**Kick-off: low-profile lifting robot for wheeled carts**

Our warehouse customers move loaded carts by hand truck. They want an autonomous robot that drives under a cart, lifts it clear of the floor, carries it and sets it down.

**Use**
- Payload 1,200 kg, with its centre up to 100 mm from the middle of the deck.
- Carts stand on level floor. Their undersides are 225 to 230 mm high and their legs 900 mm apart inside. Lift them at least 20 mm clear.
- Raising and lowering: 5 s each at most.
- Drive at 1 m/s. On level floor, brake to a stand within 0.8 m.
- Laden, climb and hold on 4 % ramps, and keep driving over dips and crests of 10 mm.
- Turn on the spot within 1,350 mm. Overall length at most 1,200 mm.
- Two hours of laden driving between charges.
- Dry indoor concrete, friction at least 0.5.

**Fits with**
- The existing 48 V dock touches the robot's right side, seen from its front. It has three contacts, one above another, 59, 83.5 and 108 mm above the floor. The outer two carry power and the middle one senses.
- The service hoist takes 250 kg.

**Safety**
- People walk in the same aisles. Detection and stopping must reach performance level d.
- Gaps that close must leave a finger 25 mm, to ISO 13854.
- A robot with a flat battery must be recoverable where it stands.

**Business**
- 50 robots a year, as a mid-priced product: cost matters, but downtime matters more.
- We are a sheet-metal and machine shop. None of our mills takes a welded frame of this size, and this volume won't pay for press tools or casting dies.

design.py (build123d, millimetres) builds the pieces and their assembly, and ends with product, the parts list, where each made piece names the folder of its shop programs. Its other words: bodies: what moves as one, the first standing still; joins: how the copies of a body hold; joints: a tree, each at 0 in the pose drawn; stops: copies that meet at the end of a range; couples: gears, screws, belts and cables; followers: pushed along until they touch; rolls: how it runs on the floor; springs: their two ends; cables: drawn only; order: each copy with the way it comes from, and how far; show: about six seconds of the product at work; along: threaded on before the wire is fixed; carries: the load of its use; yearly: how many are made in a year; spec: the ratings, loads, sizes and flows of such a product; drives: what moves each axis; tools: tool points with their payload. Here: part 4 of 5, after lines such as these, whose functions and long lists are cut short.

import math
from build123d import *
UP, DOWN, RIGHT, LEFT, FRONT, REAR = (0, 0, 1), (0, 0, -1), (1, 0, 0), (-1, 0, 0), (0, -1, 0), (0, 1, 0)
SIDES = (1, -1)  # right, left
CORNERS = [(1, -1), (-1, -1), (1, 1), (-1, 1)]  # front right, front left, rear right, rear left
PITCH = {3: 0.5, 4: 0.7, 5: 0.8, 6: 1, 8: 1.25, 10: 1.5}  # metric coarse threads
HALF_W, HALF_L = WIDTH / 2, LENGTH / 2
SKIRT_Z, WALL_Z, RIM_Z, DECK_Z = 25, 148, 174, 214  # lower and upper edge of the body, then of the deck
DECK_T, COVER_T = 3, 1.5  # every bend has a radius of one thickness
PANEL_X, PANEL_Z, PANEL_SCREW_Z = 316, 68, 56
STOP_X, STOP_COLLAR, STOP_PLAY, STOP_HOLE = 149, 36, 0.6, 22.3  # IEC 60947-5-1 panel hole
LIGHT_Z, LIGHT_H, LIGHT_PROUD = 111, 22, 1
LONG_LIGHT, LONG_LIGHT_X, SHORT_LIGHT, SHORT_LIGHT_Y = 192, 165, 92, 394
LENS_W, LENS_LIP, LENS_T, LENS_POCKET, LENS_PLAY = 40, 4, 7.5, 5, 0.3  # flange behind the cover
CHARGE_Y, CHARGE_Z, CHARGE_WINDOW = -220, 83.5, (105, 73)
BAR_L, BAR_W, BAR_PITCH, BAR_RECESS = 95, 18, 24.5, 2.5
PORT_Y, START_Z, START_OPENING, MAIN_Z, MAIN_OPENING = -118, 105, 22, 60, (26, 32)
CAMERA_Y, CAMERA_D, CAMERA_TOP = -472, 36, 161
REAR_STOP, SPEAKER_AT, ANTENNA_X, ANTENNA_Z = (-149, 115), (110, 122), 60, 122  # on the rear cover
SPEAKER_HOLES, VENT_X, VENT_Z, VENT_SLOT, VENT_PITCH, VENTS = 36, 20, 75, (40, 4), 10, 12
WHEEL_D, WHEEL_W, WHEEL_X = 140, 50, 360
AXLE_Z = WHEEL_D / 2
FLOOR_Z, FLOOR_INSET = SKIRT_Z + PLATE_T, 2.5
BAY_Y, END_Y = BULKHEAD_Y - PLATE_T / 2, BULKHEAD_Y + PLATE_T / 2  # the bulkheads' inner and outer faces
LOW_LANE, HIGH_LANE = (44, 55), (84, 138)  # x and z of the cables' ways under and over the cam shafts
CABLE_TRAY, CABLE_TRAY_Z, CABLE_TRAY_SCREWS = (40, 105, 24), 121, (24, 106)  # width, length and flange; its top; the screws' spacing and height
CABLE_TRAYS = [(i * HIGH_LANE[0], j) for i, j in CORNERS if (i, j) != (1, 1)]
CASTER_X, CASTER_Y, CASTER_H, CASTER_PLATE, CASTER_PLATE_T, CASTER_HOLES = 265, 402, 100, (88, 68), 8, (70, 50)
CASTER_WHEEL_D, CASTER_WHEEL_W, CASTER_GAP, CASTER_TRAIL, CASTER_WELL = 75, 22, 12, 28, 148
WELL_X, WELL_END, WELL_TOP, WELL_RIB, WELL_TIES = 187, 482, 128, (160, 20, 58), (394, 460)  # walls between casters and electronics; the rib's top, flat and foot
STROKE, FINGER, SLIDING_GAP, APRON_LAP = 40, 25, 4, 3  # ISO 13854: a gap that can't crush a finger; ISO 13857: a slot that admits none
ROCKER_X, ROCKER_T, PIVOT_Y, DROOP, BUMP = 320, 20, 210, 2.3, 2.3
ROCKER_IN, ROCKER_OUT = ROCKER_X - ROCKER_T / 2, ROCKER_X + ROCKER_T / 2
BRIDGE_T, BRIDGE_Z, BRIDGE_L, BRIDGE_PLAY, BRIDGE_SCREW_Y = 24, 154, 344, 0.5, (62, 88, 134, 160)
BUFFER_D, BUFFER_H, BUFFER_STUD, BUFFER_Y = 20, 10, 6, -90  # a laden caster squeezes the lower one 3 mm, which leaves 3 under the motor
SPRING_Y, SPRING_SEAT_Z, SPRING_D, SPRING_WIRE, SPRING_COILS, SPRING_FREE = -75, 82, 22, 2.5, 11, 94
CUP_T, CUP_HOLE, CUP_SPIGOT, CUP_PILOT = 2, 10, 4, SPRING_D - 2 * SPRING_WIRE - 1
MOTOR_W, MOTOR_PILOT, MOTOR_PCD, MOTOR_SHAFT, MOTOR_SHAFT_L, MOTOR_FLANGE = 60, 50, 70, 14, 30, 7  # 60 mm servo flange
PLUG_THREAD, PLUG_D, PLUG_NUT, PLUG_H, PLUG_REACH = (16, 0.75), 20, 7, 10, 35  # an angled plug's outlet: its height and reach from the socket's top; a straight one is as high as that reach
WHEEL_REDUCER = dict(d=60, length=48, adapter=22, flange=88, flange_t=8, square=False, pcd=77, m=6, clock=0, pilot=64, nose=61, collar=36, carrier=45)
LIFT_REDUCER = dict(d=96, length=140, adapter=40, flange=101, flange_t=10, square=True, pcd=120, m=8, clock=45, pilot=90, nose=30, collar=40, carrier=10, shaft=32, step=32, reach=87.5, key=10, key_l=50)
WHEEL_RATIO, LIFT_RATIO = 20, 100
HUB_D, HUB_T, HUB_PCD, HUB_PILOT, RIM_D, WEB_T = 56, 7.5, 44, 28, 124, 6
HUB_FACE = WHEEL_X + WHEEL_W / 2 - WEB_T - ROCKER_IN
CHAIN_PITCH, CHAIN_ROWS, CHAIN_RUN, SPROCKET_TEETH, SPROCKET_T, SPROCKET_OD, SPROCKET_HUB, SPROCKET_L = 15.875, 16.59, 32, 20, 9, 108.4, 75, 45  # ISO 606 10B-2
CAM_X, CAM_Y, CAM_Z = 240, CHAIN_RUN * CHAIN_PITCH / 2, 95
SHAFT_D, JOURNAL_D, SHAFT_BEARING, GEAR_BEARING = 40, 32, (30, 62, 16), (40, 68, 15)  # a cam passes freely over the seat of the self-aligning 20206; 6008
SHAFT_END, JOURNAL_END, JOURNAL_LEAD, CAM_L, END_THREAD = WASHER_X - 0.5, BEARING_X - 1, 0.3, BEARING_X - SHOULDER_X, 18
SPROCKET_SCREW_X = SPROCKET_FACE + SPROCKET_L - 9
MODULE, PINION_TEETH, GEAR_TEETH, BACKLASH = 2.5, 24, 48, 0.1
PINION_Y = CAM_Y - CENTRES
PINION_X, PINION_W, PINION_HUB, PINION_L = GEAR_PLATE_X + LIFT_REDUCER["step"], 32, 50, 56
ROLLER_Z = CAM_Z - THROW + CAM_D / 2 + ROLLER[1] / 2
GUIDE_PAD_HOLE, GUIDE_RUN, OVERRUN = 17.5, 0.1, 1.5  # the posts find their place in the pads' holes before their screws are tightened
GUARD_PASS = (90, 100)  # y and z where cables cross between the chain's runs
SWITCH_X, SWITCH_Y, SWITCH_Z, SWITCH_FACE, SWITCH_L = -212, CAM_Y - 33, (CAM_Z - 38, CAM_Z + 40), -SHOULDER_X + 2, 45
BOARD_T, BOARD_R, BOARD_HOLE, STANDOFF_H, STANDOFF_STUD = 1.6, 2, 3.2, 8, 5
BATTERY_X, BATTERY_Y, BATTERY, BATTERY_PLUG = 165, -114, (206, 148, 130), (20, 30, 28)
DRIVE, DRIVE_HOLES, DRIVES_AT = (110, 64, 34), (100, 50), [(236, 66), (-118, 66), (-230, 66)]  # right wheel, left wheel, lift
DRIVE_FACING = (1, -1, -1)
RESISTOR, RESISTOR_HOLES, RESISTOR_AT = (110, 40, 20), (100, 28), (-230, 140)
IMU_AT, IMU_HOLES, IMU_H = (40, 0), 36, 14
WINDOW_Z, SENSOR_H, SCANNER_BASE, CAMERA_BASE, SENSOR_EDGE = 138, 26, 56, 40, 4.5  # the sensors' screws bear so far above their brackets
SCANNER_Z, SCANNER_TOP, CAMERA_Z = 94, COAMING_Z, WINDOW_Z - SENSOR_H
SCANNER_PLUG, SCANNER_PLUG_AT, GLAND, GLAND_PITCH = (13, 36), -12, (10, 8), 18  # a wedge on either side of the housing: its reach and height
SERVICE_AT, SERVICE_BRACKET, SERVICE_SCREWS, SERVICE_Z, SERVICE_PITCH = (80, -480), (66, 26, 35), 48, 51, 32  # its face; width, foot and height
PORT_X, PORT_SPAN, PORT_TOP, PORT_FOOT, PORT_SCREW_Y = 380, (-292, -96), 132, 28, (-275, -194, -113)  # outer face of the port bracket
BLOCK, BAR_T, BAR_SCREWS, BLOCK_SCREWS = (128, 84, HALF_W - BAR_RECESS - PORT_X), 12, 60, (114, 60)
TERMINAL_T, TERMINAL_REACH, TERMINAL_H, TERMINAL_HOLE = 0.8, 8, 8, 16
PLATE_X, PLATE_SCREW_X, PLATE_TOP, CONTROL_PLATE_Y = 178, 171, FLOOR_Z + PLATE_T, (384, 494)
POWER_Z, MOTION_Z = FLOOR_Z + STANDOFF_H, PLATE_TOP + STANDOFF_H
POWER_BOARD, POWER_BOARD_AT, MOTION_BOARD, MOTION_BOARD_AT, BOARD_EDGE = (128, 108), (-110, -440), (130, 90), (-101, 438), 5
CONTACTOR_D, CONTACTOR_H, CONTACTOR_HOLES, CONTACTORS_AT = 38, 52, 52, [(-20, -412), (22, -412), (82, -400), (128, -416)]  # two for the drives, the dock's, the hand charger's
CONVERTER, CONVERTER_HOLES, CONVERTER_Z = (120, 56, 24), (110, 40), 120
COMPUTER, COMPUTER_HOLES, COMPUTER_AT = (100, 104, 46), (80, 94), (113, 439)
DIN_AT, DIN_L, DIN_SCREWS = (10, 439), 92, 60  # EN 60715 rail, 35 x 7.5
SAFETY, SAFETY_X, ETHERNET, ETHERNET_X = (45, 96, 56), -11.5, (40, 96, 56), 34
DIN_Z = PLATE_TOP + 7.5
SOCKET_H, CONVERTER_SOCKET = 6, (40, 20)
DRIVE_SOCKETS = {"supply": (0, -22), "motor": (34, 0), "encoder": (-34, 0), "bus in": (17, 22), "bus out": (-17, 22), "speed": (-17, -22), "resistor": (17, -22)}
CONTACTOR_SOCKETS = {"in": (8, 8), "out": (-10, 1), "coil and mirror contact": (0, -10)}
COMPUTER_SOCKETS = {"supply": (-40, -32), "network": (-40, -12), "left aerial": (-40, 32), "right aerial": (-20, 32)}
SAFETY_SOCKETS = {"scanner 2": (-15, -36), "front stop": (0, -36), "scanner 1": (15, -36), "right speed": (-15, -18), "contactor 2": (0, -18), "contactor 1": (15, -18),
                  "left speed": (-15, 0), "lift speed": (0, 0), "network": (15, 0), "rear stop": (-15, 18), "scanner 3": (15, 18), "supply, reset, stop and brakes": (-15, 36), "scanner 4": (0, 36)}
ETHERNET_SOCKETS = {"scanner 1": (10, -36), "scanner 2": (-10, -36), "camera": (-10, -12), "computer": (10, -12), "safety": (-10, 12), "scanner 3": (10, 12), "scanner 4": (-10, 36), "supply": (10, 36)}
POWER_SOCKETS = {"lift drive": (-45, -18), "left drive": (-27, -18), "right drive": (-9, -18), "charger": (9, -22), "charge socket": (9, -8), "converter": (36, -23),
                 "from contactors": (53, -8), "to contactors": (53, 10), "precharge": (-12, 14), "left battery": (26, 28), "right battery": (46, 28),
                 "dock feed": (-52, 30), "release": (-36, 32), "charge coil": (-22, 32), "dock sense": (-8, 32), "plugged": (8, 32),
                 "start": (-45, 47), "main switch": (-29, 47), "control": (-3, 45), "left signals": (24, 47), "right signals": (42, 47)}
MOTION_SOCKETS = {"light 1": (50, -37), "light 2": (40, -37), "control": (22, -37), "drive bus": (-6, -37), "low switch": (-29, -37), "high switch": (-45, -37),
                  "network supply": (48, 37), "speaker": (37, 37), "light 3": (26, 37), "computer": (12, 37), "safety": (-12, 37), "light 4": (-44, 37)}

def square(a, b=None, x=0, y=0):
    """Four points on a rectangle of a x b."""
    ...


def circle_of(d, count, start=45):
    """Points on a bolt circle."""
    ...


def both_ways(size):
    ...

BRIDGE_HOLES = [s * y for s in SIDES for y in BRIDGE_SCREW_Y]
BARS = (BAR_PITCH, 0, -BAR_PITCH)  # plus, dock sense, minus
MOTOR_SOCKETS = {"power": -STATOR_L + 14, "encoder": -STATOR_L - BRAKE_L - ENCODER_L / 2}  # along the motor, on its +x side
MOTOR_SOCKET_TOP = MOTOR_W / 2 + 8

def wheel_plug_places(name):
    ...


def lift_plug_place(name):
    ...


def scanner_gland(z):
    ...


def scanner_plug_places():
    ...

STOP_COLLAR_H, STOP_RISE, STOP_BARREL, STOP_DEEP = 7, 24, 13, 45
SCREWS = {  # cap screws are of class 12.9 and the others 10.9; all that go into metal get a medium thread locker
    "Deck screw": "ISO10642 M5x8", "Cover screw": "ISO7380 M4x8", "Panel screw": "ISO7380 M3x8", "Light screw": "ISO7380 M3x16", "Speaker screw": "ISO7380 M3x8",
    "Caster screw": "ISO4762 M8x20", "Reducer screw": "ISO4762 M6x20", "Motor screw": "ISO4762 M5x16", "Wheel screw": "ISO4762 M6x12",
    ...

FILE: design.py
# ---------------------------------------------------------------- harness
# Rails
#   48 V battery   two modules in parallel, each with its own 60 A fuse and protection; the main switch's first pole wakes their own contactors
#   48 V drives    from the battery rail through contactors 1 and 2 in series; a 25 A fuse and a 4 mm2 pair for each drive (15.6 A rated, 31 A peak).
#                  Lift and wheels never run together, and each drive limits what it draws to 22 A, so the contactors' loop carries 45 A at most.
#                  Contactor 1 closes first and fills the drives through 22 ohm on the power board (2.5 A); contactor 2 follows after 0.5 s.
#                  What full batteries refuse in braking or lowering, the lift drive's chopper burns in the brake resistor (1.5 kW at 58 V)
#   48 V charging  15 A behind a 20 A fuse: from the outer charge bars through contactor 3, once the middle bar senses the dock; or from a hand charger's
#                  socket through contactor 4, which the socket's sense contacts close
#   48 V converter from the battery rail (5 A fuse), the bars or the socket (resettable 2 A fuse), each by a diode, and then through the main switch's second pole.
#                  So a charger starts a flat robot; but with the switch off no contactor can close, and all behind it and them is dead, on a charger too
#   24 V control   converter, 8 A, with a 7.5 A fuse, 4.3 A drawn; by the control cable to the motion board, and from there to all that follows.
#                  Thin leads have fuses of their own: a resettable one of 1.5 A for start button, brake release, the socket's sense contacts and the charge contactors' coils;
#                  2 A each for the drives' logic, the computer, the Ethernet switch, and the lights with the cam switches
#   24 V brakes    0.35 A each, behind a 2 A fuse, only through two contacts in series in the safety controller: one pair for the wheels, one for the lift
#   5 V and 3.3 V  regulators on the motion board, 0.2 A
# Loads and inputs
#   three motors                         each from its servo drive, by the motor cable
#   wheel brakes                         from the safety controller by the drive bus; the drives only loop these cores on to the motor cables
#   lift brake                           the same way, but in series with the lift drive's brake output, which opens it only while the drive holds torque and drops it on any trip.
#                                        A zener clamp at either switch lets it bite in 20 ms. Laden, the deck is lowered at half speed: a trip drops it 2 mm at most, at 4,200 rpm
#   three safety encoders                each to its servo drive, by the encoder cable; sine and cosine of all three go on to the safety controller, which watches speed and direction
#   drives and inertial sensor           CAN, 24 V, the stop order, two channels of safe torque off and a line through the drives' ready contacts, by the drive bus
#   four safety scanners                 24 V, field choice and two OSSD channels each by a cable to the safety controller; range data to the Ethernet switch, for the computer to steer by.
#                                        The wheels' speed picks the field: 1.2 m ahead at full speed. For the lift it is the slot and 0.3 m all round, less a rack's legs
#   camera                               power and data from the Ethernet switch
#   two stop buttons                     two NC channels each to the safety controller
#   a stop (category 1)                  by a button, a broken field, overspeed, a drive that isn't ready or a plugged charger. The drives brake on a watched ramp: the wheels at 0.75 m/s2
#                                        (37 N m each laden; 1.4 s and 0.77 m from 1 m/s, to which the drives are limited), the lift in 0.1 s. When all three stand, or one leaves its ramp, the brakes' supply is cut;
#                                        0.15 s later, when they hold, so are torque and contactors 1 and 2
#   contactors 1 and 2                   coils from the safety controller, which reads their mirror contacts and doesn't reset on a welded one
#   start button                         the safety controller's reset, and an input of the motion board
#   brake release, behind the panel      a key switch that gives 24 V straight to both wheel brakes, for pushing; the safety controller sees it and keeps the torque off
#   two cam switches, dock sense         inputs of the motion board
#   four lights, speaker, contactor 3    outputs of the motion board
#   CAN bus (ISO 11898-2)                one line from the batteries over both boards and the drives to the inertial sensor; 120 ohm end it on the power board and in the sensor
#   computer                             24 V and CAN from the motion board, Ethernet from the switch, two aerials
POWER_WIRE, BLACK_WIRE, SIGNAL_WIRE, NETWORK_WIRE, MOTOR_WIRE, ENCODER_WIRE = "#b3261e rubber", "black rubber", "grey rubber", "#2b62b0 rubber", "#e0701a rubber", "#2f7d3b rubber"
SAFETY_WIRE = "#d9b814 rubber"
OVER_WELL = WELL_TOP + 3.5  # cables cross the well walls at this height, under the apron


def cable(d, finish, *corners, on="frame"):
    """A cable along straight runs between corners, which it rounds at three and a half diameters."""
    points = [Vector(p) for p in corners]
    ways = [(b - a).normalized() for a, b in zip(points, points[1:])]
    through = [(points[0], ways[0])]
    for p, before, after in zip(points[1:], ways, ways[1:]):
        reach = 3.5 * d * math.tan(math.radians(before.get_angle(after)) / 2)
        through += [(p - before * reach, before), (p + after * reach, after)]
    through.append((points[-1], ways[-1]))
    return {"d": d, "finish": finish, "through": [[on, [round(v, 2) for v in p], [round(v, 4) for v in way]] for p, way in through]}


def loop(d, finish, rocker, plug, turns, end):
    """From an angled plug on a rocker, level round the turns, and in a free bow down into a drive's socket."""
    start = (plug * Pos(PLUG_REACH, 0, PLUG_H)).position
    lead = cable(d, finish, start, *[(x, y, start.Z) for x, y, *_ in (*turns, end)], on=rocker)
    lead["through"][-1] = ["frame", list(end), list(DOWN)]
    return lead


def socket(place, local, z, facing=1):
    return (place[0] + facing * local[0], place[1] + facing * local[1], z)


def down_to(end, z):
    """Along the height z, and down into a socket that looks up."""
    return [(*end[:2], z), end]


def up_from(start, z):
    return down_to(start, z)[::-1]


def arch(start, end, z):
    return up_from(start, z) + down_to(end, z)


def signal_lane(column, row, front_z, rear_z):
    """Down in the front bay, along the floor left of the chain, and up in the rear bay."""
    x, z, y = -LOW_LANE[0] + 6.5 * column, LOW_LANE[1] + 6.5 * row, END_Y + 44 - 7 * row
    return [(x, -y, front_z), (x, -y, z), (x, y - 14, z), (x, y - 14, rear_z)]


def power_lane(name, column, y):
    """From a drive's socket on the power board, along the floor right of the chain as far as y."""
    x, z, top = LOW_LANE[0] + 8 * column, LOW_LANE[1], 112 + 8 * column
    return [*up_from(power(name), top), (x, -END_Y - 48, top), (x, -END_Y - 48, z), (x, y, z)]


def round_the_corner(x, row):
    """From the port bracket forward, over the front right caster's shelf and its well wall, into the front bay."""
    y = -WELL_TIES[0] + 5 * row
    return [(x, -END_Y + 25, OVER_WELL), (x, y + 15, OVER_WELL), (WELL_X + 40, y, OVER_WELL), (WELL_X - 20, y, OVER_WELL)]


def high_lane(place, y):
    """Between the rear left cable tray and y in the rear bay; place is sideways and up from the grommet's middle."""
    x, z = -HIGH_LANE[0] + place[0], HIGH_LANE[1] + place[1]
    return [(x, BAY_Y - CABLE_TRAY[1] - 10, z), (x, y, z)]


def scanner_lead(k, row):
    """From a scanner's upper (1, data) or lower gland (-1, safety), over the caster and its well wall."""
    i, j = CORNERS[k - 1]
    x, y, z = (scanner_plug_places()[k - 1] * scanner_gland(i * j * row * GLAND_PITCH / 2) * Pos(0, 0, GLAND[1])).position
    return [(x, y, z), (x - 15 * i, y, z), *[(i * (WELL_X + dx), j * (WELL_TIES[1] + 3 * row), OVER_WELL) for dx in (25, -20)]]


def crossing(place):
    """Leftward through the chain guard's grommet; place is rearward and up from its middle."""
    return [(x, GUARD_PASS[0] + place[0], GUARD_PASS[1] + place[1]) for x in (LOW_LANE[0], -LOW_LANE[0] - 15)]


power = lambda name, dy=0: socket(socket(POWER_BOARD_AT, POWER_SOCKETS[name], 0), (0, dy), POWER_Z + BOARD_T)
motion = lambda name: socket(MOTION_BOARD_AT, MOTION_SOCKETS[name], MOTION_Z + BOARD_T)
safety = lambda name: socket((SAFETY_X, DIN_AT[1]), SAFETY_SOCKETS[name], DIN_Z + SAFETY[2] + SOCKET_H)
network = lambda name: socket((ETHERNET_X, DIN_AT[1]), ETHERNET_SOCKETS[name], DIN_Z + ETHERNET[2] + SOCKET_H)
computer_port = lambda name: socket(COMPUTER_AT, COMPUTER_SOCKETS[name], PLATE_TOP + COMPUTER[2] + SOCKET_H)
relay = lambda k, name="coil and mirror contact": socket(CONTACTORS_AT[k - 1], CONTACTOR_SOCKETS[name], FLOOR_Z + CONTACTOR_H + SOCKET_H)
drive = lambda k, name: socket(DRIVES_AT[k - 1], DRIVE_SOCKETS[name], FLOOR_Z + DRIVE[2] + SOCKET_H, DRIVE_FACING[k - 1])
lift_motor = lambda name: tuple((lift_plug_place(name) * Pos(0, 0, PLUG_REACH)).position)
bar_lead = lambda k, x: [(end, CHARGE_Y - TERMINAL_REACH, CHARGE_Z + BARS[k]) for end in (HALF_W - BAR_RECESS - BAR_T - TERMINAL_H, x)]
service_lead = lambda k, deep, z, dx=0, dz=0: [(SERVICE_AT[0] + both_ways(SERVICE_PITCH)[k] + dx, y, height) for y, height in ((SERVICE_AT[1] + deep, SERVICE_Z + dz), (-440 - dz, SERVICE_Z + dz), (-440 - dz, z))]
long_light = lambda s: [(s * LONG_LIGHT_X, y, LIGHT_Z) for y in (COVER_T + LENS_T + BOARD_T - HALF_L, -460)]
short_light = lambda s: [(s * x, SHORT_LIGHT_Y - ahead, z) for x, ahead, z in ((HALF_W - COVER_T - LENS_T - BOARD_T, 0, LIGHT_Z), (378, 0, LIGHT_Z), (350, 20, OVER_WELL), (WELL_X + 20, 0, OVER_WELL), (WELL_X - 20, 0, OVER_WELL))]
aerial = lambda s: [(s * ANTENNA_X, y, ANTENNA_Z) for y in (HALF_L - 10, HALF_L - 19)]
SWITCH_TAIL, CONVERTER_PORT = SWITCH_FACE + SWITCH_L, (CONVERTER_SOCKET[0], -END_Y - CONVERTER[2] - SOCKET_H, CONVERTER_Z + CONVERTER_SOCKET[1])

CABLES = [
    # supply
    cable(6, POWER_WIRE, *arch(power("to contactors"), relay(1, "in"), 118)),
    cable(6, POWER_WIRE, *arch(relay(1, "out"), relay(2, "out"), 111)),
    cable(6, POWER_WIRE, *arch(relay(2, "in"), power("from contactors"), 125)),
    cable(3, POWER_WIRE, *arch(relay(1, "out"), power("precharge"), 102)),
    cable(6, BLACK_WIRE, CONVERTER_PORT, (CONVERTER_PORT[0], -385, CONVERTER_PORT[2]), (0, -410, 130), *down_to(power("converter"), 130)),
    cable(7, POWER_WIRE, *power_lane("right drive", 1, -35), (LOW_LANE[0] + 8, drive(1, "supply")[1], 100), *down_to(drive(1, "supply"), 100)),
    cable(7, POWER_WIRE, *power_lane("left drive", 0, 10), *crossing((-7, -5)), *down_to(drive(2, "supply"), GUARD_PASS[1] - 4)),
    cable(7, POWER_WIRE, *power_lane("lift drive", -1, 25), *crossing((7, -5)), (-130, 108, GUARD_PASS[1]), *down_to(drive(3, "supply"), GUARD_PASS[1])),
    cable(6, POWER_WIRE, *arch(drive(3, "resistor"), (*RESISTOR_AT, FLOOR_Z + RESISTOR[2] + SOCKET_H), 95)),
    cable(4, POWER_WIRE, *bar_lead(0, 362), *round_the_corner(362, 0), *down_to(relay(3, "in"), OVER_WELL)),
    cable(4, POWER_WIRE, *up_from(relay(3, "out"), 108), (40, -436, 108), (-50, -436, 108), *down_to(power("charger", -2.5), 108)),
    cable(4, BLACK_WIRE, *bar_lead(2, 350), *round_the_corner(350, -1), (40, -425, OVER_WELL), *down_to(power("charger", 2.5), OVER_WELL)),
    cable(3, POWER_WIRE, *arch(relay(3, "in"), power("dock feed", -2), 136)),
    cable(4, POWER_WIRE, *service_lead(1, 18, 106, dx=3.5, dz=2), *down_to(relay(4, "in"), 106)),
    cable(4, POWER_WIRE, *up_from(relay(4, "out"), 112), (40, -441, 112), (-50, -441, 112), *down_to(power("charge socket", 2.5), 112)),
    cable(4, BLACK_WIRE, *service_lead(1, 18, 98, dx=-3.5, dz=2), (-60, -441, 98), *down_to(power("charge socket", -2.5), 98)),
    cable(3, POWER_WIRE, *up_from(relay(4, "in"), 127), (60, -408, 127), *down_to(power("dock feed", 2), 127)),
    cable(3, SIGNAL_WIRE, *service_lead(1, 18, 102, dz=-3.5), (-50, -434, 102), *down_to(power("plugged", -2), 102)),
    cable(3, SIGNAL_WIRE, *up_from(relay(4), 101), (-50, -430, 101), *down_to(power("plugged", 2), 101)),
    cable(3, SIGNAL_WIRE, *service_lead(0, 26, 93), (-60, -437, 93), *down_to(power("release"), 93)),
    cable(3, SIGNAL_WIRE, *bar_lead(1, 356), *round_the_corner(356, 1), *down_to(power("dock sense"), OVER_WELL)),
    cable(3, SIGNAL_WIRE, *arch(relay(3), power("charge coil"), 105)),
    cable(3, SIGNAL_WIRE, (PORT_X - 30, PORT_Y, START_Z), (338, PORT_Y, START_Z), (338, -200, 125), *round_the_corner(338, 2), *down_to(power("start"), OVER_WELL)),
    cable(4, POWER_WIRE, (PORT_X - 22, PORT_Y, MAIN_Z), (344, PORT_Y, MAIN_Z), (344, -200, 120), *round_the_corner(344, -2), *down_to(power("main switch"), OVER_WELL)),
    # lift motor: its leads arch between two of the deck's tubes
    cable(7, MOTOR_WIRE, *arch(lift_motor("power"), drive(3, "motor"), 194)),
    cable(5, ENCODER_WIRE, *arch(lift_motor("encoder"), drive(3, "encoder"), 186)),
    # drive bus, speeds and cam switches
    cable(6, SIGNAL_WIRE, *up_from(motion("drive bus"), HIGH_LANE[1]), *high_lane((0, 0), 360)[::-1], (-150, 130, HIGH_LANE[1]), (-215, 110, HIGH_LANE[1]), *down_to(drive(3, "bus in"), HIGH_LANE[1])),
    cable(6, SIGNAL_WIRE, *arch(drive(3, "bus out"), drive(2, "bus in"), 94)),
    cable(6, SIGNAL_WIRE, *up_from(drive(1, "bus in"), 107), (150, 72, 107), *crossing((-5, 7)), *down_to(drive(2, "bus out"), 107)),
    cable(3, SIGNAL_WIRE, *up_from(drive(1, "bus out"), 88), (170, 62, 88), (72, 55, 88), (72, 0, 88), (72, 0, FLOOR_Z + IMU_H / 2), (IMU_AT[0] + 12, 0, FLOOR_Z + IMU_H / 2)),
    cable(4, ENCODER_WIRE, *up_from(drive(1, "speed"), 114), *crossing((5, 7)), (-76, 115, 140), *high_lane((6, 2), 360), (-40, 400, 130), *down_to(safety("right speed"), 130)),
    cable(4, ENCODER_WIRE, *up_from(drive(2, "speed"), 143), (-72, 130, 143), *high_lane((2, 6), 365), (-50, 400, 126), *down_to(safety("left speed"), 126)),
    cable(4, ENCODER_WIRE, *up_from(drive(3, "speed"), 132), (-76, 122, 132), *high_lane((4, -5), 362), (-52, 408, 121), *down_to(safety("lift speed"), 121)),
    cable(4, SIGNAL_WIRE, (SWITCH_TAIL, SWITCH_Y, SWITCH_Z[1]), (-150, SWITCH_Y, SWITCH_Z[1]), (-110, 190, 140), *high_lane((-6, 2), 392), *down_to(motion("high switch"), 140)),
    cable(4, SIGNAL_WIRE, (SWITCH_TAIL, SWITCH_Y, SWITCH_Z[0]), (-160, SWITCH_Y, SWITCH_Z[0]), (-130, 205, 130), *high_lane((-2, -6), 388), *down_to(motion("low switch"), 132)),
    # from the front bay to the rear bay
    cable(5, NETWORK_WIRE, *scanner_lead(1, 1), (100, -440, 126), *signal_lane(1.5, 1, 126, 150), *down_to(network("scanner 1"), 150)),
    cable(5, NETWORK_WIRE, *scanner_lead(2, 1), *signal_lane(-1.5, 1, 126, 156), *down_to(network("scanner 2"), 156)),
    cable(5, SAFETY_WIRE, *scanner_lead(1, -1), (100, -430, 133), *signal_lane(1.5, -1, 133, 162), *down_to(safety("scanner 1"), 162)),
    cable(5, SAFETY_WIRE, *scanner_lead(2, -1), *signal_lane(-0.5, 1, 133, 137), *down_to(safety("scanner 2"), 137)),
    cable(5, NETWORK_WIRE, *[(x, CAMERA_Y, CAMERA_Z + SENSOR_H / 2) for x in (-CAMERA_BASE / 2 - 3, -45)], *signal_lane(0.5, 1, 125, 131), *down_to(network("camera"), 131)),
    cable(5, SIGNAL_WIRE, (STOP_X, COVER_T + STOP_DEEP - HALF_L, PANEL_Z), (STOP_X, -435, PANEL_Z), (STOP_X, -435, 120), *signal_lane(1.5, 0, 120, 144), *down_to(safety("front stop"), 144)),
    cable(4, SIGNAL_WIRE, *up_from(relay(1), 115), *signal_lane(-0.5, 0, 115, 132), *down_to(safety("contactor 1"), 132)),
    cable(4, SIGNAL_WIRE, *up_from(relay(2), 107), *signal_lane(-1.5, 0, 107, 124), *down_to(safety("contactor 2"), 124)),
    cable(4, SIGNAL_WIRE, *long_light(1), (100, -432, 115), *signal_lane(0.5, -1, 115, 93), *down_to(motion("light 1"), 93)),
    cable(4, SIGNAL_WIRE, *long_light(-1), *signal_lane(0.5, 0, LIGHT_Z, 101), *down_to(motion("light 2"), 101)),
    cable(6, SIGNAL_WIRE, *up_from(power("control"), 100), *signal_lane(-0.5, -1, 100, 107), *down_to(motion("control"), 107)),
    # rear bay
    cable(5, NETWORK_WIRE, *scanner_lead(3, 1), *down_to(network("scanner 3"), OVER_WELL)),
    cable(5, NETWORK_WIRE, *scanner_lead(4, 1)[:-1], (-175, 456, 138), (-110, 456, 142), *down_to(network("scanner 4"), 142)),
    cable(5, SAFETY_WIRE, *scanner_lead(3, -1), (110, 457, 139), *down_to(safety("scanner 3"), 139)),
    cable(5, SAFETY_WIRE, *scanner_lead(4, -1)[:-1], (-175, 448, 137), (-110, 448, 137), *down_to(safety("scanner 4"), 137)),
    cable(5, SIGNAL_WIRE, (REAR_STOP[0], HALF_L - STOP_DEEP, REAR_STOP[1]), (REAR_STOP[0], 436, REAR_STOP[1]), (-90, 440, 126), *down_to(safety("rear stop"), 126)),
    cable(4, SIGNAL_WIRE, *short_light(1), (80, 410, 120), (-45, 445, 116), *down_to(motion("light 3"), 116)),
    cable(4, SIGNAL_WIRE, *short_light(-1), (-150, 420, 80), *down_to(motion("light 4"), 80)),
    cable(3, NETWORK_WIRE, *arch(safety("network"), network("safety"), 120)),
    cable(4, NETWORK_WIRE, *arch(network("computer"), computer_port("network"), 124)),
    cable(6, SIGNAL_WIRE, *arch(motion("safety"), safety("supply, reset, stop and brakes"), 132)),
    cable(4, POWER_WIRE, *arch(motion("network supply"), network("supply"), 122)),
    cable(4, POWER_WIRE, *up_from(motion("computer"), 128), (50, 428, 128), *down_to(computer_port("supply"), 128)),

    cable(3, SIGNAL_WIRE, (SPEAKER_AT[0], HALF_L - COVER_T - 16, SPEAKER_AT[1]), (SPEAKER_AT[0], 470, SPEAKER_AT[1]), (50, 474, 134), *down_to(motion("speaker"), 134)),
    cable(2.5, BLACK_WIRE, *aerial(1), *down_to(computer_port("right aerial"), ANTENNA_Z)),
    cable(2.5, BLACK_WIRE, *aerial(-1), (-20, 481, 112), (50, 481, 112), *down_to(computer_port("left aerial"), 112)),
]
for k, (s, side) in enumerate(zip(SIDES, ("right", "left")), 1):
    plug_x, plug_y = s * (BATTERY_X - (BATTERY[0] + BATTERY_PLUG[0]) / 2), BATTERY_Y - BATTERY_PLUG[1] / 2
    for d, finish, name, z in ((8, POWER_WIRE, "battery", HIGH_LANE[1] + 3), (4, SIGNAL_WIRE, "signals", HIGH_LANE[1] - 5)):
        run = [(plug_x, plug_y, z), (plug_x, -196, z), (s * HIGH_LANE[0], -230, z), (s * HIGH_LANE[0], -375, z)][:4 if s > 0 else 3]
        CABLES.append(cable(d, finish, *run, *down_to(power(f"{side} {name}"), z)))
    for d, finish, name, end, turns in ((7, MOTOR_WIRE, "power", "motor", ([(255, 0)], [(-230, 0), (-230, 50)])), (5, ENCODER_WIRE, "encoder", "encoder", ([(107, 55)], [(-52, 0), (-52, 32)]))):
        CABLES.append(loop(d, finish, f"{side} rocker", wheel_plug_places(name)[k - 1], turns[k - 1], drive(k, end)))


# ---------------------------------------------------------------- product
BLACK, ZINC, ANODISED = "#0f1413 paint", "zinc steel", "aluminium"
FRAME, SHEET, ALLOY, FREE, LIGHT_ALLOY, LIGHT_SHEET = "structural steel S355", "steel DC01", "alloy steel 42CrMo4", "free-cutting steel 11SMnPb30", "aluminium 6061-T6", "aluminium 5052-H32"
MADE = [
    (FRAME, BLACK, ["Floor", "Front bulkhead", "Rear bulkhead", "Front rail", "Rear rail", "Pivot lug", "Gusset", "Well wall", "Caster shelf", "Side post", "End post", "Motor pan", "Pedestal seat", "Gear seat",
                   "Side tube", "Cross tube", "Lift tube", "Side apron", "End apron", "Side flange", "End flange", "Guide pad", "Right rocker", "Left rocker", "Rocker shelf", "Pivot sleeve", "Stop bracket"]),
    (FRAME, "blackened steel", ["Deck hook"]),
    ("mild steel S235", BLACK, ["Deck skin", "Hood"]),
    (SHEET, BLACK, ["Front cover", "Rear cover", "Right cover", "Left cover", "Service panel", "Wheel guard", "Chain guard", "Battery tray", "Battery lid",
                    "Scanner bracket", "Camera bracket", "Port bracket", "Switch bracket", "Service bracket", "Cable tray"]),
    ("stainless steel 304", "steel", ["Pedestal pad", "Gear pad"]),
    (ALLOY, "blackened steel", ["Cam shaft", "Pivot pin", "Roller pin", "Gear"]),
    ("case-hardening steel 16MnCr5", "steel", ["Cam", "Pinion"]),
    ("steel C45", "blackened steel", ["Roller fork"]),
    ("hardened shaft steel", "steel", ["Guide post"]),
    (FREE, "blackened steel", ["End washer"]),
    ("spring steel", ZINC, ["Rocker spring"]),
    (LIGHT_ALLOY, ANODISED, ["Pedestal", "Gear plate", "Guide block", "Wheel centre"]),
    (LIGHT_ALLOY, "black anodised aluminium", ["Bridge"]),
    (LIGHT_SHEET, ANODISED, ["Control plate"]),
    ("TPU", "#c9b227 plastic", ["Tyre"]),
    ("rubber NBR", "black rubber", ["Rest pad"]),
    ("foam", "black rubber", ["Battery mat"]),
    ("acrylic", "#10f060 plastic", ["Long lens", "Short lens"]),
    ("acetal (POM)", "#77787a plastic", ["Charge block"]),
    ("acetal (POM)", "white plastic", ["Spring cup"]),
    ("brass C360", "brass", ["Charge bar"]),
    ("FR4", "green plastic", ["Power board", "Motion board", "Long light board", "Short light board"]),
]
SERVO = "brushless servo motor 60 mm, 48 V, 600 W, 1.91 N m, 3000 rpm, with 24 V brake of 2 N m and absolute sine-cosine safety encoder"
POWER_POLES, ENCODER_POLES = "for three phases of 20 A and a brake", "12 poles, shielded"
WHEEL_GEARBOX = "planetary wheel reducer 64 mm, two stages, 20:1, 44 N m, 70 peak, output flange on taper roller bearings for a wheel load of 350 kg"
LIFT_GEARBOX = "planetary reducer 100 mm, two stages, 100:1, 230 N m, 690 at a stall, 32 mm shaft on taper roller bearings for 9.2 kN"
GUIDE_BEARING = "self-aligning plain bearing 25 x 42 x 20, with a polymer ball for a sliding shaft, 6 kN"
CAM_BEARING = "self-aligning barrel roller bearing 20206, 30 x 62 x 16, packed with grease"
CASTER = "low twin-wheel swivel castor 75 mm, polyurethane, plate 88 x 68, holes 70 x 50, 500 kg"
STOP = "emergency stop switch for a 22 mm hole, flat 30 mm head on a yellow bezel of 36, twist release, 2 NC"
SCANNER = "safety laser scanner, IEC 61496 type 3, PL d, 270 degrees, fields to 3 m, two OSSD outputs, field inputs, range data over Ethernet, 24 V 6 W"
CAMERA = "dome depth camera, 3 W, power over Ethernet"
PROXIMITY, START, ANTENNA = "inductive proximity switch M12, 4 mm, 24 V, PNP", "push button 16 mm, momentary, 24 V", "low dome antenna 2.4 and 5 GHz, for a metal panel"


def bought(name, material, finish, grams, *threads):
    return {"bought": name, "material": material, "finish": finish, "grams": grams} | ({"threads": [t for group in threads for t in group]} if threads else {})


def threads(d, points, start, end, male=False, pitch=None):
    return [{"male": male, "d": d, "pitch": pitch or PITCH[d], "from": [*p, start], "to": [*p, end]} for p in points]


def reducer_threads(size):
    return threads(5, circle_of(MOTOR_PCD, 4), -size["length"], 12 - size["length"])


def socket_thread(name):
    return [{"male": True, "d": PLUG_THREAD[0], "pitch": PLUG_THREAD[1], "from": [MOTOR_W / 2, 0, MOTOR_SOCKETS[name]], "to": [MOTOR_SOCKET_TOP, 0, MOTOR_SOCKETS[name]]}]


def motor_plug(form, poles):
    return bought(f"{form} circular plug M16, keyed, {poles}", "zinc", "chrome", 40, threads(PLUG_THREAD[0], MIDDLE, -PLUG_NUT, 0, pitch=PLUG_THREAD[1]))


def names(piece, first, last=None):
    return [f"{piece}-{k}" for k in range(first, (last or first) + 1)]


def block(piece, k, each):
    """The k-th set of so many copies."""
    return names(piece, (k - 1) * each + 1, k * each)


def alike(k, *pieces):
    return [f"{piece}-{k}" for piece in pieces]


def put(copies, way=UP, travel=200):
    return {"put": [copies] if isinstance(copies, str) else copies, "from": list(way), "travel": travel}


def group(name, first, *steps):
    return {"group": name, "steps": [{"put": [first] if isinstance(first, str) else first}, *steps]}


def hinge(name, on, moves, point, axis, **more):
    return {"name": name, "type": "hinge", "on": on, "moves": moves, "at": list(point), "axis": list(axis), **more}


MIDDLE, SIDE_NAMES = [(0, 0)], ("right", "left")
CORNER_NAMES = ("front right", "front left", "rear right", "rear left")
MOTOR_PARTS, CARRIERS = ("Servo stator", "Servo rotor", "Servo brake", "Servo encoder"), ("frame", "frame", "right rocker", "left rocker")
PIECES = {name: {"folder": name.lower().replace(" ", "_"), "material": material, "finish": finish} for material, finish, pieces in MADE for name in pieces}
PIECES |= {name: {"bought": standard, "finish": "blackened steel"} for name, standard in SCREWS.items()}
PIECES |= {
    "Light nut": {"bought": "ISO10511 M3"},
    "Clinch nut": {"bought": "CLINCH M4"},
    "Foot washer": {"bought": "ISO7089 M8"},
    "Bridge washer": {"bought": "ISO7089 M6", "finish": "blackened steel"},
    "Pedestal dowel": {"bought": "ISO2338 8x24"},
    "Cable ring": bought("open screw-down cable ring, bore 30", "PA6", "black plastic", 3),
    "Ring terminal": bought("right-angle ring terminal 2.5 mm2, M4", "copper", "tin-plated steel", 1.5),
    "Board standoff": bought("male-female hexagon standoff M3 x 8 + 5, brass", "brass", "brass", 2, threads(3, MIDDLE, 0, -STANDOFF_STUD, True), threads(3, MIDDLE, STANDOFF_H, 1)),
    "Grommet": bought("rubber grommet 38 x 32 x 6", "rubber", "black rubber", 6),
    "Small grommet": bought("rubber grommet 25 x 21 x 6", "rubber", "black rubber", 2),
    "Guard grommet": bought("open rubber grommet, hole 38, bore 32, sheet 2", "rubber", "black rubber", 4),
    "Buffer": bought("polyurethane stop buffer 20 x 10, 90 Shore A, one stud M6", "polyurethane rubber", "black rubber", 10, threads(6, MIDDLE, 0, -BUFFER_STUD, True)),
    "Caster plate": bought(CASTER, "steel", ZINC, 460),
    "Caster fork": bought(CASTER, "steel", ZINC, 600),
    "Caster wheel": bought(CASTER, "polyurethane on cast iron", "#3a3d40 plastic", 420),
    "Servo stator": bought(SERVO, "aluminium", "black paint", 1250, socket_thread("power")),
    "Servo rotor": bought(SERVO, "steel", "steel", 520),
    "Servo brake": bought(SERVO, "steel", "dark grey paint", 450),
    "Servo encoder": bought(SERVO, "PA6", "#9c1c1c plastic", 100, socket_thread("encoder")),
    "Motor plug": motor_plug("angled", POWER_POLES),
    "Encoder plug": motor_plug("angled", ENCODER_POLES),
    "Lift motor plug": motor_plug("straight", POWER_POLES),
    "Lift encoder plug": motor_plug("straight", ENCODER_POLES),
    "Wheel reducer case": bought(WHEEL_GEARBOX, "steel", "aluminium", 1350, reducer_threads(WHEEL_REDUCER)),
    "Wheel reducer input": bought(WHEEL_GEARBOX, "steel", "steel", 110),
    "Wheel reducer output": bought(WHEEL_GEARBOX, "steel", "steel", 480, threads(6, circle_of(HUB_PCD, 6, 0), HUB_FACE, HUB_FACE - HUB_T)),
    "Lift reducer case": bought(LIFT_GEARBOX, "steel", "aluminium", 5600, reducer_threads(LIFT_REDUCER)),
    "Lift reducer input": bought(LIFT_GEARBOX, "steel", "steel", 130),
    "Lift reducer output": bought(LIFT_GEARBOX, "steel", "steel", 850, threads(8, MIDDLE, LIFT_REDUCER["reach"], LIFT_REDUCER["reach"] - END_THREAD)),
    "Shaft bearing inner": bought(CAM_BEARING, "bearing steel", "steel", 75),
    "Shaft bearing outer": bought(CAM_BEARING, "bearing steel", "steel", 155),
    "Gear bearing inner": bought("ball bearing 6008-2RS, 40 x 68 x 15", "bearing steel", "steel", 68),
    "Gear bearing outer": bought("ball bearing 6008-2RS, 40 x 68 x 15", "bearing steel", "steel", 127),
    "Roller inner": bought("needle bearing track roller NATR 17 PP, 17 x 40 x 21", "bearing steel", "steel", 40),
    "Roller outer": bought("needle bearing track roller NATR 17 PP, 17 x 40 x 21", "bearing steel", "steel", 104),
    "Pivot bush": bought("flanged composite bush 20 x 23 x 11.5, flange 30", "steel with bronze and PTFE lining", "tin-plated steel", 12),
    "Guide bush": bought(GUIDE_BEARING, "acetal (POM)", "#d8d2b0 plastic", 10),
    "Guide bush ring": bought(GUIDE_BEARING, "PA6-GF30", "black plastic", 11),
    "Guide circlip": bought("bore circlip DIN 472 42 x 1.75", "spring steel", "blackened steel", 6) | {"flexible": True},
    "Post circlip": bought("shaft circlip DIN 471 25 x 1.2", "spring steel", "blackened steel", 2) | {"flexible": True},
    "Seat circlip": bought("bore circlip DIN 472 62 x 2", "spring steel", "blackened steel", 12) | {"flexible": True},
    "Gear circlip": bought("bore circlip DIN 472 68 x 2.5", "spring steel", "blackened steel", 19) | {"flexible": True},
    "Cam key": bought("parallel key DIN6885 A 10 x 8 x 32", "steel C45", "steel", 19),
    "Hub key": bought("parallel key DIN6885 A 12 x 8 x 40", "steel C45", "steel", 28),
    "Gear key": bought("parallel key DIN6885 A 12 x 8 x 45", "steel C45", "steel", 32),
    "Sprocket": bought("duplex sprocket 10B-2, 20 teeth, bore 40 with keyway", "steel C45", "steel", 1550) | {"threads": [{"male": False, "d": 8, "pitch": PITCH[8], "from": [-SPROCKET_HUB / 2, 0, SPROCKET_SCREW_X], "to": [-SHAFT_D / 2, 0, SPROCKET_SCREW_X]}]},
    "Chain": bought("roller chain 10B-2, duplex, two lengths of 33 pitches joined by connecting links and two M10 chain turnbuckles", "steel", "grey steel", 2450),
    "Proximity switch": bought(PROXIMITY, "brass", "chrome", 25, threads(12, MIDDLE, 0, 8 - SWITCH_L, True, 1)),
    "Proximity switch nut": bought("thin nut M12 x 1, 17 across flats", "brass", "chrome", 4, threads(12, MIDDLE, 0, 4, pitch=1)),
    "Scanner base": bought(SCANNER, "aluminium", "black paint", 460),
    "Scanner window": bought(SCANNER, "PC", "#24394d plastic", 110),
    "Scanner plug": bought(SCANNER, "PA6", "black plastic", 20),
    "Camera base": bought(CAMERA, "aluminium", "black paint", 70),
    "Camera dome": bought(CAMERA, "PC", "#1c1f24 plastic", 25),
    "Stop button body": bought(STOP, "PA6", "#d9a514 plastic", 14, threads(22, MIDDLE, -0.5, -STOP_BARREL, True, 1.5)),
    "Stop button head": bought(STOP, "PA6", "#c8202a plastic", 9),
    "Stop button nut": bought(STOP, "PA6", "grey plastic", 4, threads(22, MIDDLE, 0, 6, pitch=1.5)),
    "Stop button contacts": bought(STOP, "PA6", "grey plastic", 28),
    "Start button": bought(START, "PA6", "#4a1512 plastic", 12, threads(16, MIDDLE, 0, -16, True, 1)),
    "Start button nut": bought(START, "brass", "chrome", 3, threads(16, MIDDLE, 0, 3, pitch=1)),
    "Brake release switch": bought("key switch 16 mm, two positions, 24 V 3 A", "brass", "chrome", 25, threads(16, MIDDLE, 0, -14, True, 1)),
    "Charge socket": bought("keyed panel socket 16 mm, two poles of 60 V 25 A, and two sense contacts that make last", "brass", "chrome", 18, threads(16, MIDDLE, 0, -12, True, 1)),
    "Panel nut": bought("thin nut M16 x 1, 19 across flats", "brass", "chrome", 3, threads(16, MIDDLE, 0, 3, pitch=1)),
    "Main switch": bought("rocker switch, two poles, snap-in 19 x 26, 60 V DC 6 A", "PA6", "black plastic", 12),
    "Speaker": bought("boxed speaker 45 mm, 32 ohm 1 W", "ABS", "black plastic", 45, threads(3, square(SPEAKER_HOLES), 0, 8)),
    "Antenna": bought(ANTENNA, "ABS", "black plastic", 15, threads(6, MIDDLE, 0, -10, True, 0.75)),
    "Antenna nut": bought(ANTENNA, "brass", "brass", 0.4, threads(6, MIDDLE, 0, 2, pitch=0.75)),
    "Battery": bought("lithium iron phosphate battery 48 V 15 Ah, 45 A, with 60 A fuse, protection board, thermistor and contactor", "steel", "#27456b paint", 8000),
    "Servo drive": bought("servo drive 48 V, 20 A, 35 A peak, CANopen, with quick-stop input, safe torque off, ready contact, brake output, encoder output and brake chopper", "aluminium", "dark grey paint", 380),
    "Brake resistor": bought("aluminium-clad brake resistor 2.2 ohm, 2 kJ a stop", "aluminium", "aluminium", 170),
    "Converter": bought("DC-DC converter 48 V to 24 V, 8 A", "aluminium", "aluminium", 330),
    "Contactor": bought("sealed DC contactor 100 A, 24 V coil with suppressor, and mirror contact", "PA6", "black plastic", 190),
    "Computer": bought("fanless navigation computer with Wi-Fi radio, 24 V 25 W", "aluminium", "dark grey paint", 750),
    "Safety controller": bought("two-channel safety controller, PL d, 24 V 4 W, with four scanner ports, three encoder inputs, delayed relay outputs and rail clip", "PC", "yellow plastic", 300),
    "Ethernet switch": bought("Ethernet switch, 7 ports, one of them powered, 24 V 4 W, with rail clip", "aluminium", "#2f5d8a paint", 320),
    "DIN rail": bought("top-hat rail EN 60715, 35 x 7.5 x 92", "steel", ZINC, 32),
    "Inertial sensor": bought("six-axis inertial sensor, CAN with built-in 120 ohm terminator, 24 V 0.5 W", "aluminium", "#b8541a paint", 35),
}


def cam_shaft_parts(k):
    ends = [name for piece in ("Cam", "Cam key", "Shaft bearing inner", "End washer", "End screw") for name in block(piece, k, 2)]
    return alike(k, "Cam shaft", "Sprocket", "Hub key", "Hub set screw") + ends


BODIES = {
    "frame": ["Floor-1"],
    "front cam shaft": cam_shaft_parts(1),
    "rear cam shaft": cam_shaft_parts(2) + ["Gear-1", "Gear key-1", "Hub set screw-3", "Gear bearing inner-1"],
    "pinion": ["Pinion-1", "Lift reducer output-1", "End washer-13", "End screw-13"],
    "lift rotor": ["Servo rotor-3", "Lift reducer input-1"],
    "deck": ["Deck skin-1", *names("Deck screw", 1, 8), *names("Cross tube", 1, 3), *names("Fork screw", 1, 8), *names("End washer", 5, 12), *names("End screw", 5, 12),
             *[name for piece in ("Side tube", "Lift tube", "Side apron", "End apron", "Side flange", "End flange") for name in names(piece, 1, 2)],
             *[name for piece in ("Guide pad", "Guide post", "Post circlip", "Roller fork", "Roller pin", "Pin set screw", "Roller inner", "Deck hook", "Hook screw") for name in names(piece, 1, 4)]],
}
JOINTS = [  # the lobes rise on the rear side, so the chain pulls with its lower run
    hinge("cams", "frame", "rear cam shaft", (0, CAM_Y, CAM_Z), RIGHT, range=[0, 180]),
    hinge("front cams", "frame", "front cam shaft", (0, -CAM_Y, CAM_Z), RIGHT),
    hinge("pinion", "frame", "pinion", (PINION_X, PINION_Y, CAM_Z), RIGHT),
    hinge("lift rotor", "frame", "lift rotor", (0, PINION_Y, CAM_Z), RIGHT),
    {"name": "lift", "type": "slide", "on": "frame", "moves": "deck", "at": [0, 0, DECK_Z], "axis": list(UP), "range": [0, STROKE + OVERRUN]},  # the cams give the stroke; the collars stay clear of it
]
COUPLES = [
    {"follows": "front cams", "drive": "cams", "ratio": 1, "between": ["Sprocket-2", "Sprocket-1"], "belt": "Chain-1"},
    {"follows": "pinion", "drive": "cams", "ratio": -GEAR_TEETH / PINION_TEETH, "between": ["Pinion-1", "Gear-1"]},
    {"follows": "lift rotor", "drive": "pinion", "ratio": LIFT_RATIO, "between": ["Lift reducer input-1", "Lift reducer output-1"], "unit": True},
]
# Lift: 1.91 N m x 100 x 0.94 x 48 / 24 x 0.97 = 348; 1,255 kg ask 258 at mid-stroke, 280 with friction, and the brake holds 400. The drive's current limit sets the peak:
# the pinion then bears 8.7 kN and its key 130 MPa. Even stalled, the motor gives the reducer no more than 420 N m.
# Wheels: 1.91 N m x 20 x 0.94 = 36, which is 1,030 N and climbs 5 % laden; 150 rpm make 1.1 m/s, and the brakes hold 8 %.
# Laden, it takes floor joints to 2 mm from rest, and sills to 5 mm at 0.3 m/s or more.
AXES = [{"joint": "cams", "by": ["Servo stator-3", "Servo rotor-3"], "rated": 345, "peak": 490, "speed": 90, "brake": True}]
# Lowered, the deck stands on the cams at dead centre, and the rest pads only steady it
STOPS = [{"joint": "lift", "at": 0, "between": ["Guide pad-1", "Rest pad-1"]}, {"joint": "lift", "at": STROKE + OVERRUN, "between": ["End washer-5", "Guide block-1"]}]
JOINS = [["Floor-1", name, "weld"] for piece, count in (("Front bulkhead", 1), ("Rear bulkhead", 1), ("Front rail", 2), ("Rear rail", 2), ("Pivot lug", 2), ("Gusset", 2), ("Well wall", 4), ("Side post", 4), ("End post", 4),
                                                         ("Motor pan", 2), ("Pedestal seat", 4), ("Gear seat", 1)) for name in names(piece, 1, count)]  # MAG welds throughout
JOINS += [["Gear seat-1", "Rear bulkhead-1", "weld"], ["Cam shaft-2", "Gear bearing inner-1", "press"], ["Main switch-1", "Port bracket-1", "snap"],
          ["Safety controller-1", "DIN rail-1", "clamp"], ["Ethernet switch-1", "DIN rail-1", "clamp"]]
SPRINGS, WHEELS = [], []

for k, (s, side) in enumerate(zip(SIDES, SIDE_NAMES), 1):
    beam, arm = f"{side.capitalize()} rocker-1", f"{side} rocker"
    BODIES[arm] = [beam, *alike(k, "Rocker shelf", "Pivot sleeve", "Wheel reducer case", "Servo stator", "Servo brake", "Servo encoder", "Motor plug", "Encoder plug", "Spring cup"), f"Caster plate-{k + 2}",
                   *block("Pivot bush", k, 2), *block("Reducer screw", k, 4), *block("Motor screw", k, 4), *block("Caster screw", k + 2, 4)]
    BODIES[f"{side} wheel"] = [*alike(k, "Tyre", "Wheel centre", "Wheel reducer output"), *block("Wheel screw", k, 6)]
    BODIES[f"{side} rotor"] = alike(k, "Servo rotor", "Wheel reducer input")
    JOINTS += [hinge(arm, "frame", arm, (s * ROCKER_X, PIVOT_Y, AXLE_Z), LEFT, range=[-DROOP, BUMP], holds_by="load"),  # it is the floor, under wheel and caster, that sets it
               hinge(f"{side} wheel", arm, f"{side} wheel", (s * WHEEL_X, 0, AXLE_Z), RIGHT),
               hinge(f"{side} rotor", arm, f"{side} rotor", (s * ROCKER_IN, 0, AXLE_Z), RIGHT)]
    COUPLES.append({"follows": f"{side} rotor", "drive": f"{side} wheel", "ratio": WHEEL_RATIO, "between": alike(k, "Wheel reducer input", "Wheel reducer output"), "unit": True})
    AXES.append({"joint": f"{side} wheel", "by": alike(k, "Servo stator", "Servo rotor"), "rated": 36, "peak": 70, "speed": 900, "brake": True})
    STOPS += [{"joint": arm, "at": -DROOP, "between": [beam, f"Buffer-{k}"]}, {"joint": arm, "at": BUMP, "between": [beam, f"Buffer-{k + 2}"]}]
    SPRINGS.append({"copy": f"Rocker spring-{k}", "from": [arm, [s * ROCKER_X, SPRING_Y, SPRING_SEAT_Z + CUP_T]], "to": ["frame", [s * ROCKER_X, SPRING_Y, BRIDGE_Z - CUP_T]]})
    WHEELS.append([f"{side} wheel", f"Tyre-{k}"])
    JOINS += [[f"Front rail-{k}", "Front bulkhead-1", "weld"], [f"Rear rail-{k}", "Rear bulkhead-1", "weld"], [f"Caster shelf-{k}", "Front bulkhead-1", "weld"], [beam, f"Rocker shelf-{k}", "weld"], [beam, f"Pivot sleeve-{k}", "weld"],
              [f"Gusset-{k}", "Front bulkhead-1", "weld"], [f"Gusset-{k}", f"Caster shelf-{k}", "weld"], [f"Well wall-{k}", f"Caster shelf-{k}", "weld"],
              *[[f"Side tube-{k}", name, "weld"] for name in [*names("Cross tube", 1, 3), *names("Lift tube", 1, 2), f"Side apron-{k}"]], [f"End apron-{k}", f"Cross tube-{2 * k - 1}", "weld"],
              *[[f"Side apron-{k}", name, "weld"] for name in [*names("End apron", 1, 2), f"Side flange-{k}"]], *[[f"End flange-{k}", name, "weld"] for name in [*names("Side flange", 1, 2), f"End apron-{k}"]],
              *[[f"Pivot sleeve-{k}", name, "press"] for name in block("Pivot bush", k, 2)], [f"Tyre-{k}", f"Wheel centre-{k}", "overmould"],
              [beam, f"Spring cup-{k}", "press"], [f"Bridge-{k}", f"Spring cup-{k + 2}", "press"], [f"Battery mat-{k}", f"Battery tray-{k}", "glue"],
              *[[f"Battery tray-{k}", name, "press"] for name in block("Clinch nut", k, 4)]]

for k, ((i, j), corner, carrier_body) in enumerate(zip(CORNERS, CORNER_NAMES, CARRIERS), 1):
    end, wall = (k + 1) // 2, "Front" if j < 0 else "Rear"
    BODIES[f"{corner} caster"], BODIES[f"{corner} roller"] = [f"Caster fork-{k}"], [f"Roller outer-{k}"]
    JOINTS += [hinge(f"{corner} swivel", carrier_body, f"{corner} caster", (i * CASTER_X, j * CASTER_Y, CASTER_H), UP),
               hinge(f"{corner} roller", "deck", f"{corner} roller", (i * CAM_X, j * CAM_Y, ROLLER_Z), RIGHT)]
    for s, side, twin in zip(SIDES, SIDE_NAMES, block("Caster wheel", k, 2)):  # the twins turn apart, so a caster swivels by rolling
        name = f"{corner} caster, {side} wheel"
        BODIES[name] = [twin]
        JOINTS.append(hinge(name, f"{corner} caster", name, (i * CASTER_X + s * (CASTER_GAP + CASTER_WHEEL_W) / 2, j * CASTER_Y + CASTER_TRAIL, CASTER_WHEEL_D / 2), RIGHT))
        WHEELS.append([name, twin])
    JOINS += [[f"Cam shaft-{end}", f"Shaft bearing inner-{k}", "press"], [f"Well wall-{k}", f"{wall} bulkhead-1", "weld"], [f"Pedestal seat-{k}", f"Pedestal dowel-{k}", "press"],
              [f"Pedestal seat-{k}", f"{wall} bulkhead-1", "weld"], [f"Pedestal seat-{k}", f"{wall} rail-{SIDES.index(i) + 1}", "weld"],
              [f"Rest pad-{k}", f"Guide block-{k}", "glue"], [f"Guide pad-{k}", f"Lift tube-{end}", "weld"], [f"Guide pad-{k}", f"Cross tube-{2 * end - 1}", "weld"]]


def caster_steps(k):
    return [put(alike(k, "Caster plate", "Caster fork") + block("Caster wheel", k, 2), DOWN, 120), put(block("Caster screw", k, 4), DOWN, 120)]


def guide_steps(k, j):
    return [group(f"guide {k}", f"Guide block-{k}", put(alike(k, "Guide bush", "Guide bush ring")), put(f"Guide circlip-{k}"), group(f"post {k}", f"Guide post-{k}", put(f"Post circlip-{k}")), put(f"@post {k}"),
                  put(f"End washer-{k + 4}", DOWN), put(f"End screw-{k + 4}", DOWN), put(f"Rest pad-{k}")),
            put(f"@guide {k}"), put(block("Guide screw", k, 4), (0, -j, 0), 40)]


def cam_shaft_steps(k):
    steps = [put(f"Hub key-{k}", DOWN), put(f"Sprocket-{k}", LEFT, 340), put(f"Hub set screw-{k}")]
    if k == 2:
        steps += [group("gear plate", "Gear plate-1", put(alike(1, "Gear bearing inner", "Gear bearing outer"), LEFT), put("Gear circlip-1", LEFT), put(alike(1, "Lift reducer case", "Lift reducer input", "Lift reducer output"), LEFT),
                        put(names("Lift reducer screw", 1, 4), LEFT), put(alike(3, *MOTOR_PARTS), LEFT), put(block("Motor screw", 3, 4), LEFT)),
                  put("@gear plate", RIGHT, 420), put("Gear key-1", DOWN), put("Gear-1", RIGHT), put("Hub set screw-3"), put("Pinion-1", RIGHT), put("End washer-13", RIGHT), put("End screw-13", RIGHT)]
    for n, s in enumerate(SIDES, 2 * k - 1):
        out = (s, 0, 0)
        steps += [put(f"Cam key-{n}", DOWN), put(f"Cam-{n}", out), group(f"pedestal {n}", f"Pedestal-{n}", put(alike(n, "Shaft bearing inner", "Shaft bearing outer"), out), put(f"Seat circlip-{n}", out)),
                  put(f"@pedestal {n}", out), put(f"End washer-{n}", out), put(f"End screw-{n}", out)]
    return [group(f"cam shaft {k}", f"Cam shaft-{k}", *steps), put(f"@cam shaft {k}")]


def rocker_steps(k, s, side):
    out, back = (s, 0, 0), (-s, 0, 0)
    return [group(f"{side} rocker", f"{side.capitalize()} rocker-1", put(f"Rocker shelf-{k}", back), put(f"Pivot sleeve-{k}", out), put(f"Pivot bush-{2 * k - 1}", out), put(f"Pivot bush-{2 * k}", back), put(f"Spring cup-{k}"),
                  put(alike(k, "Wheel reducer case", "Wheel reducer input", "Wheel reducer output"), back), put(block("Reducer screw", k, 4), back), put(alike(k, *MOTOR_PARTS), back), put(block("Motor screw", k, 4), back),
                  group(f"{side} wheel", f"Wheel centre-{k}", put(f"Tyre-{k}", out)), put(f"@{side} wheel", out), put(block("Wheel screw", k, 6), out), *caster_steps(k + 2)),
            put(f"@{side} rocker"), put(f"Pivot pin-{k}", out, 80), put(block("Pivot screw", k, 2), out, 30), put(f"Rocker spring-{k}"),
            group(f"{side} bridge", f"Bridge-{k}", put([f"Buffer-{k + 2}", f"Spring cup-{k + 2}"], DOWN)), put(f"@{side} bridge"),
            put(block("Bridge washer", k, len(BRIDGE_HOLES)), out, 40), put(block("Bridge screw", k, len(BRIDGE_HOLES)), out, 40),
            put(f"Wheel guard-{k}", out, 30), put(block("Guard screw", k, 2), out, 30)]


def light_steps(k, piece, n, out):
    back = tuple(-v for v in out)
    return [put(f"{piece} lens-{n}", back, 30), put(f"{piece} light board-{n}", back, 30), put(block("Light screw", k, 4), out, 30), put(block("Light nut", k, 4), back, 30)]


def stop_steps(k, out):
    back = tuple(-v for v in out)
    return [put(alike(k, "Stop button body", "Stop button head"), out, 30), put(f"Stop button nut-{k}", back, 15), put(f"Stop button contacts-{k}", back, 15)]


ORDER = [  # frame, rockers and deck frame are welded, reamed and coated before anything is fitted to them
    {"put": ["Floor-1"]}, put(["Front bulkhead-1", "Rear bulkhead-1"]), put(names("Front rail", 1, 2) + names("Rear rail", 1, 2)), put(names("Pivot lug", 1, 2) + names("Gusset", 1, 2) + names("Well wall", 1, 4)),
    put(names("Caster shelf", 1, 2)), put(names("Side post", 1, 4) + names("End post", 1, 4)), put(names("Pedestal seat", 1, 4) + ["Gear seat-1"]), put(names("Motor pan", 1, 2), DOWN, 20),
    put(names("Grommet", 1, 4) + names("Small grommet", 1, 4), FRONT, 20), put(names("Buffer", 1, 2) + names("Cable ring", 1, 4)), put(names("Ring screw", 1, 4)), *caster_steps(1), *caster_steps(2),
    *[step for k, (_, j) in enumerate(CORNERS, 1) for step in guide_steps(k, j)],
    put(names("Pedestal dowel", 1, 4)), put(names("Pedestal pad", 1, 4) + ["Gear pad-1"]), *cam_shaft_steps(1), *cam_shaft_steps(2), put(names("Foot washer", 1, 10)), put(names("Foot screw", 1, 10)),
    {"put": ["Chain-1"], "in_place": "wound"},  # laid open round the sprockets, closed by its connecting links, and drawn tight with the cams in phase
    put("Chain guard-1"), put("Guard grommet-1", LEFT, 20), put(names("Guard screw", 5, 7)),
    *[step for k, (_, j) in enumerate(CABLE_TRAYS, 1) for step in ({"put": [f"Cable tray-{k}"], "path": [[0, -5 * j, 0], [0, 0, 100]]}, put(block("Cable tray screw", k, 2), (0, j, 0), 30))],
    *[step for k, (s, side) in enumerate(zip(SIDES, SIDE_NAMES), 1) for step in rocker_steps(k, s, side)],
    put("Switch bracket-1"), put(names("Bracket screw", 16, 17)),
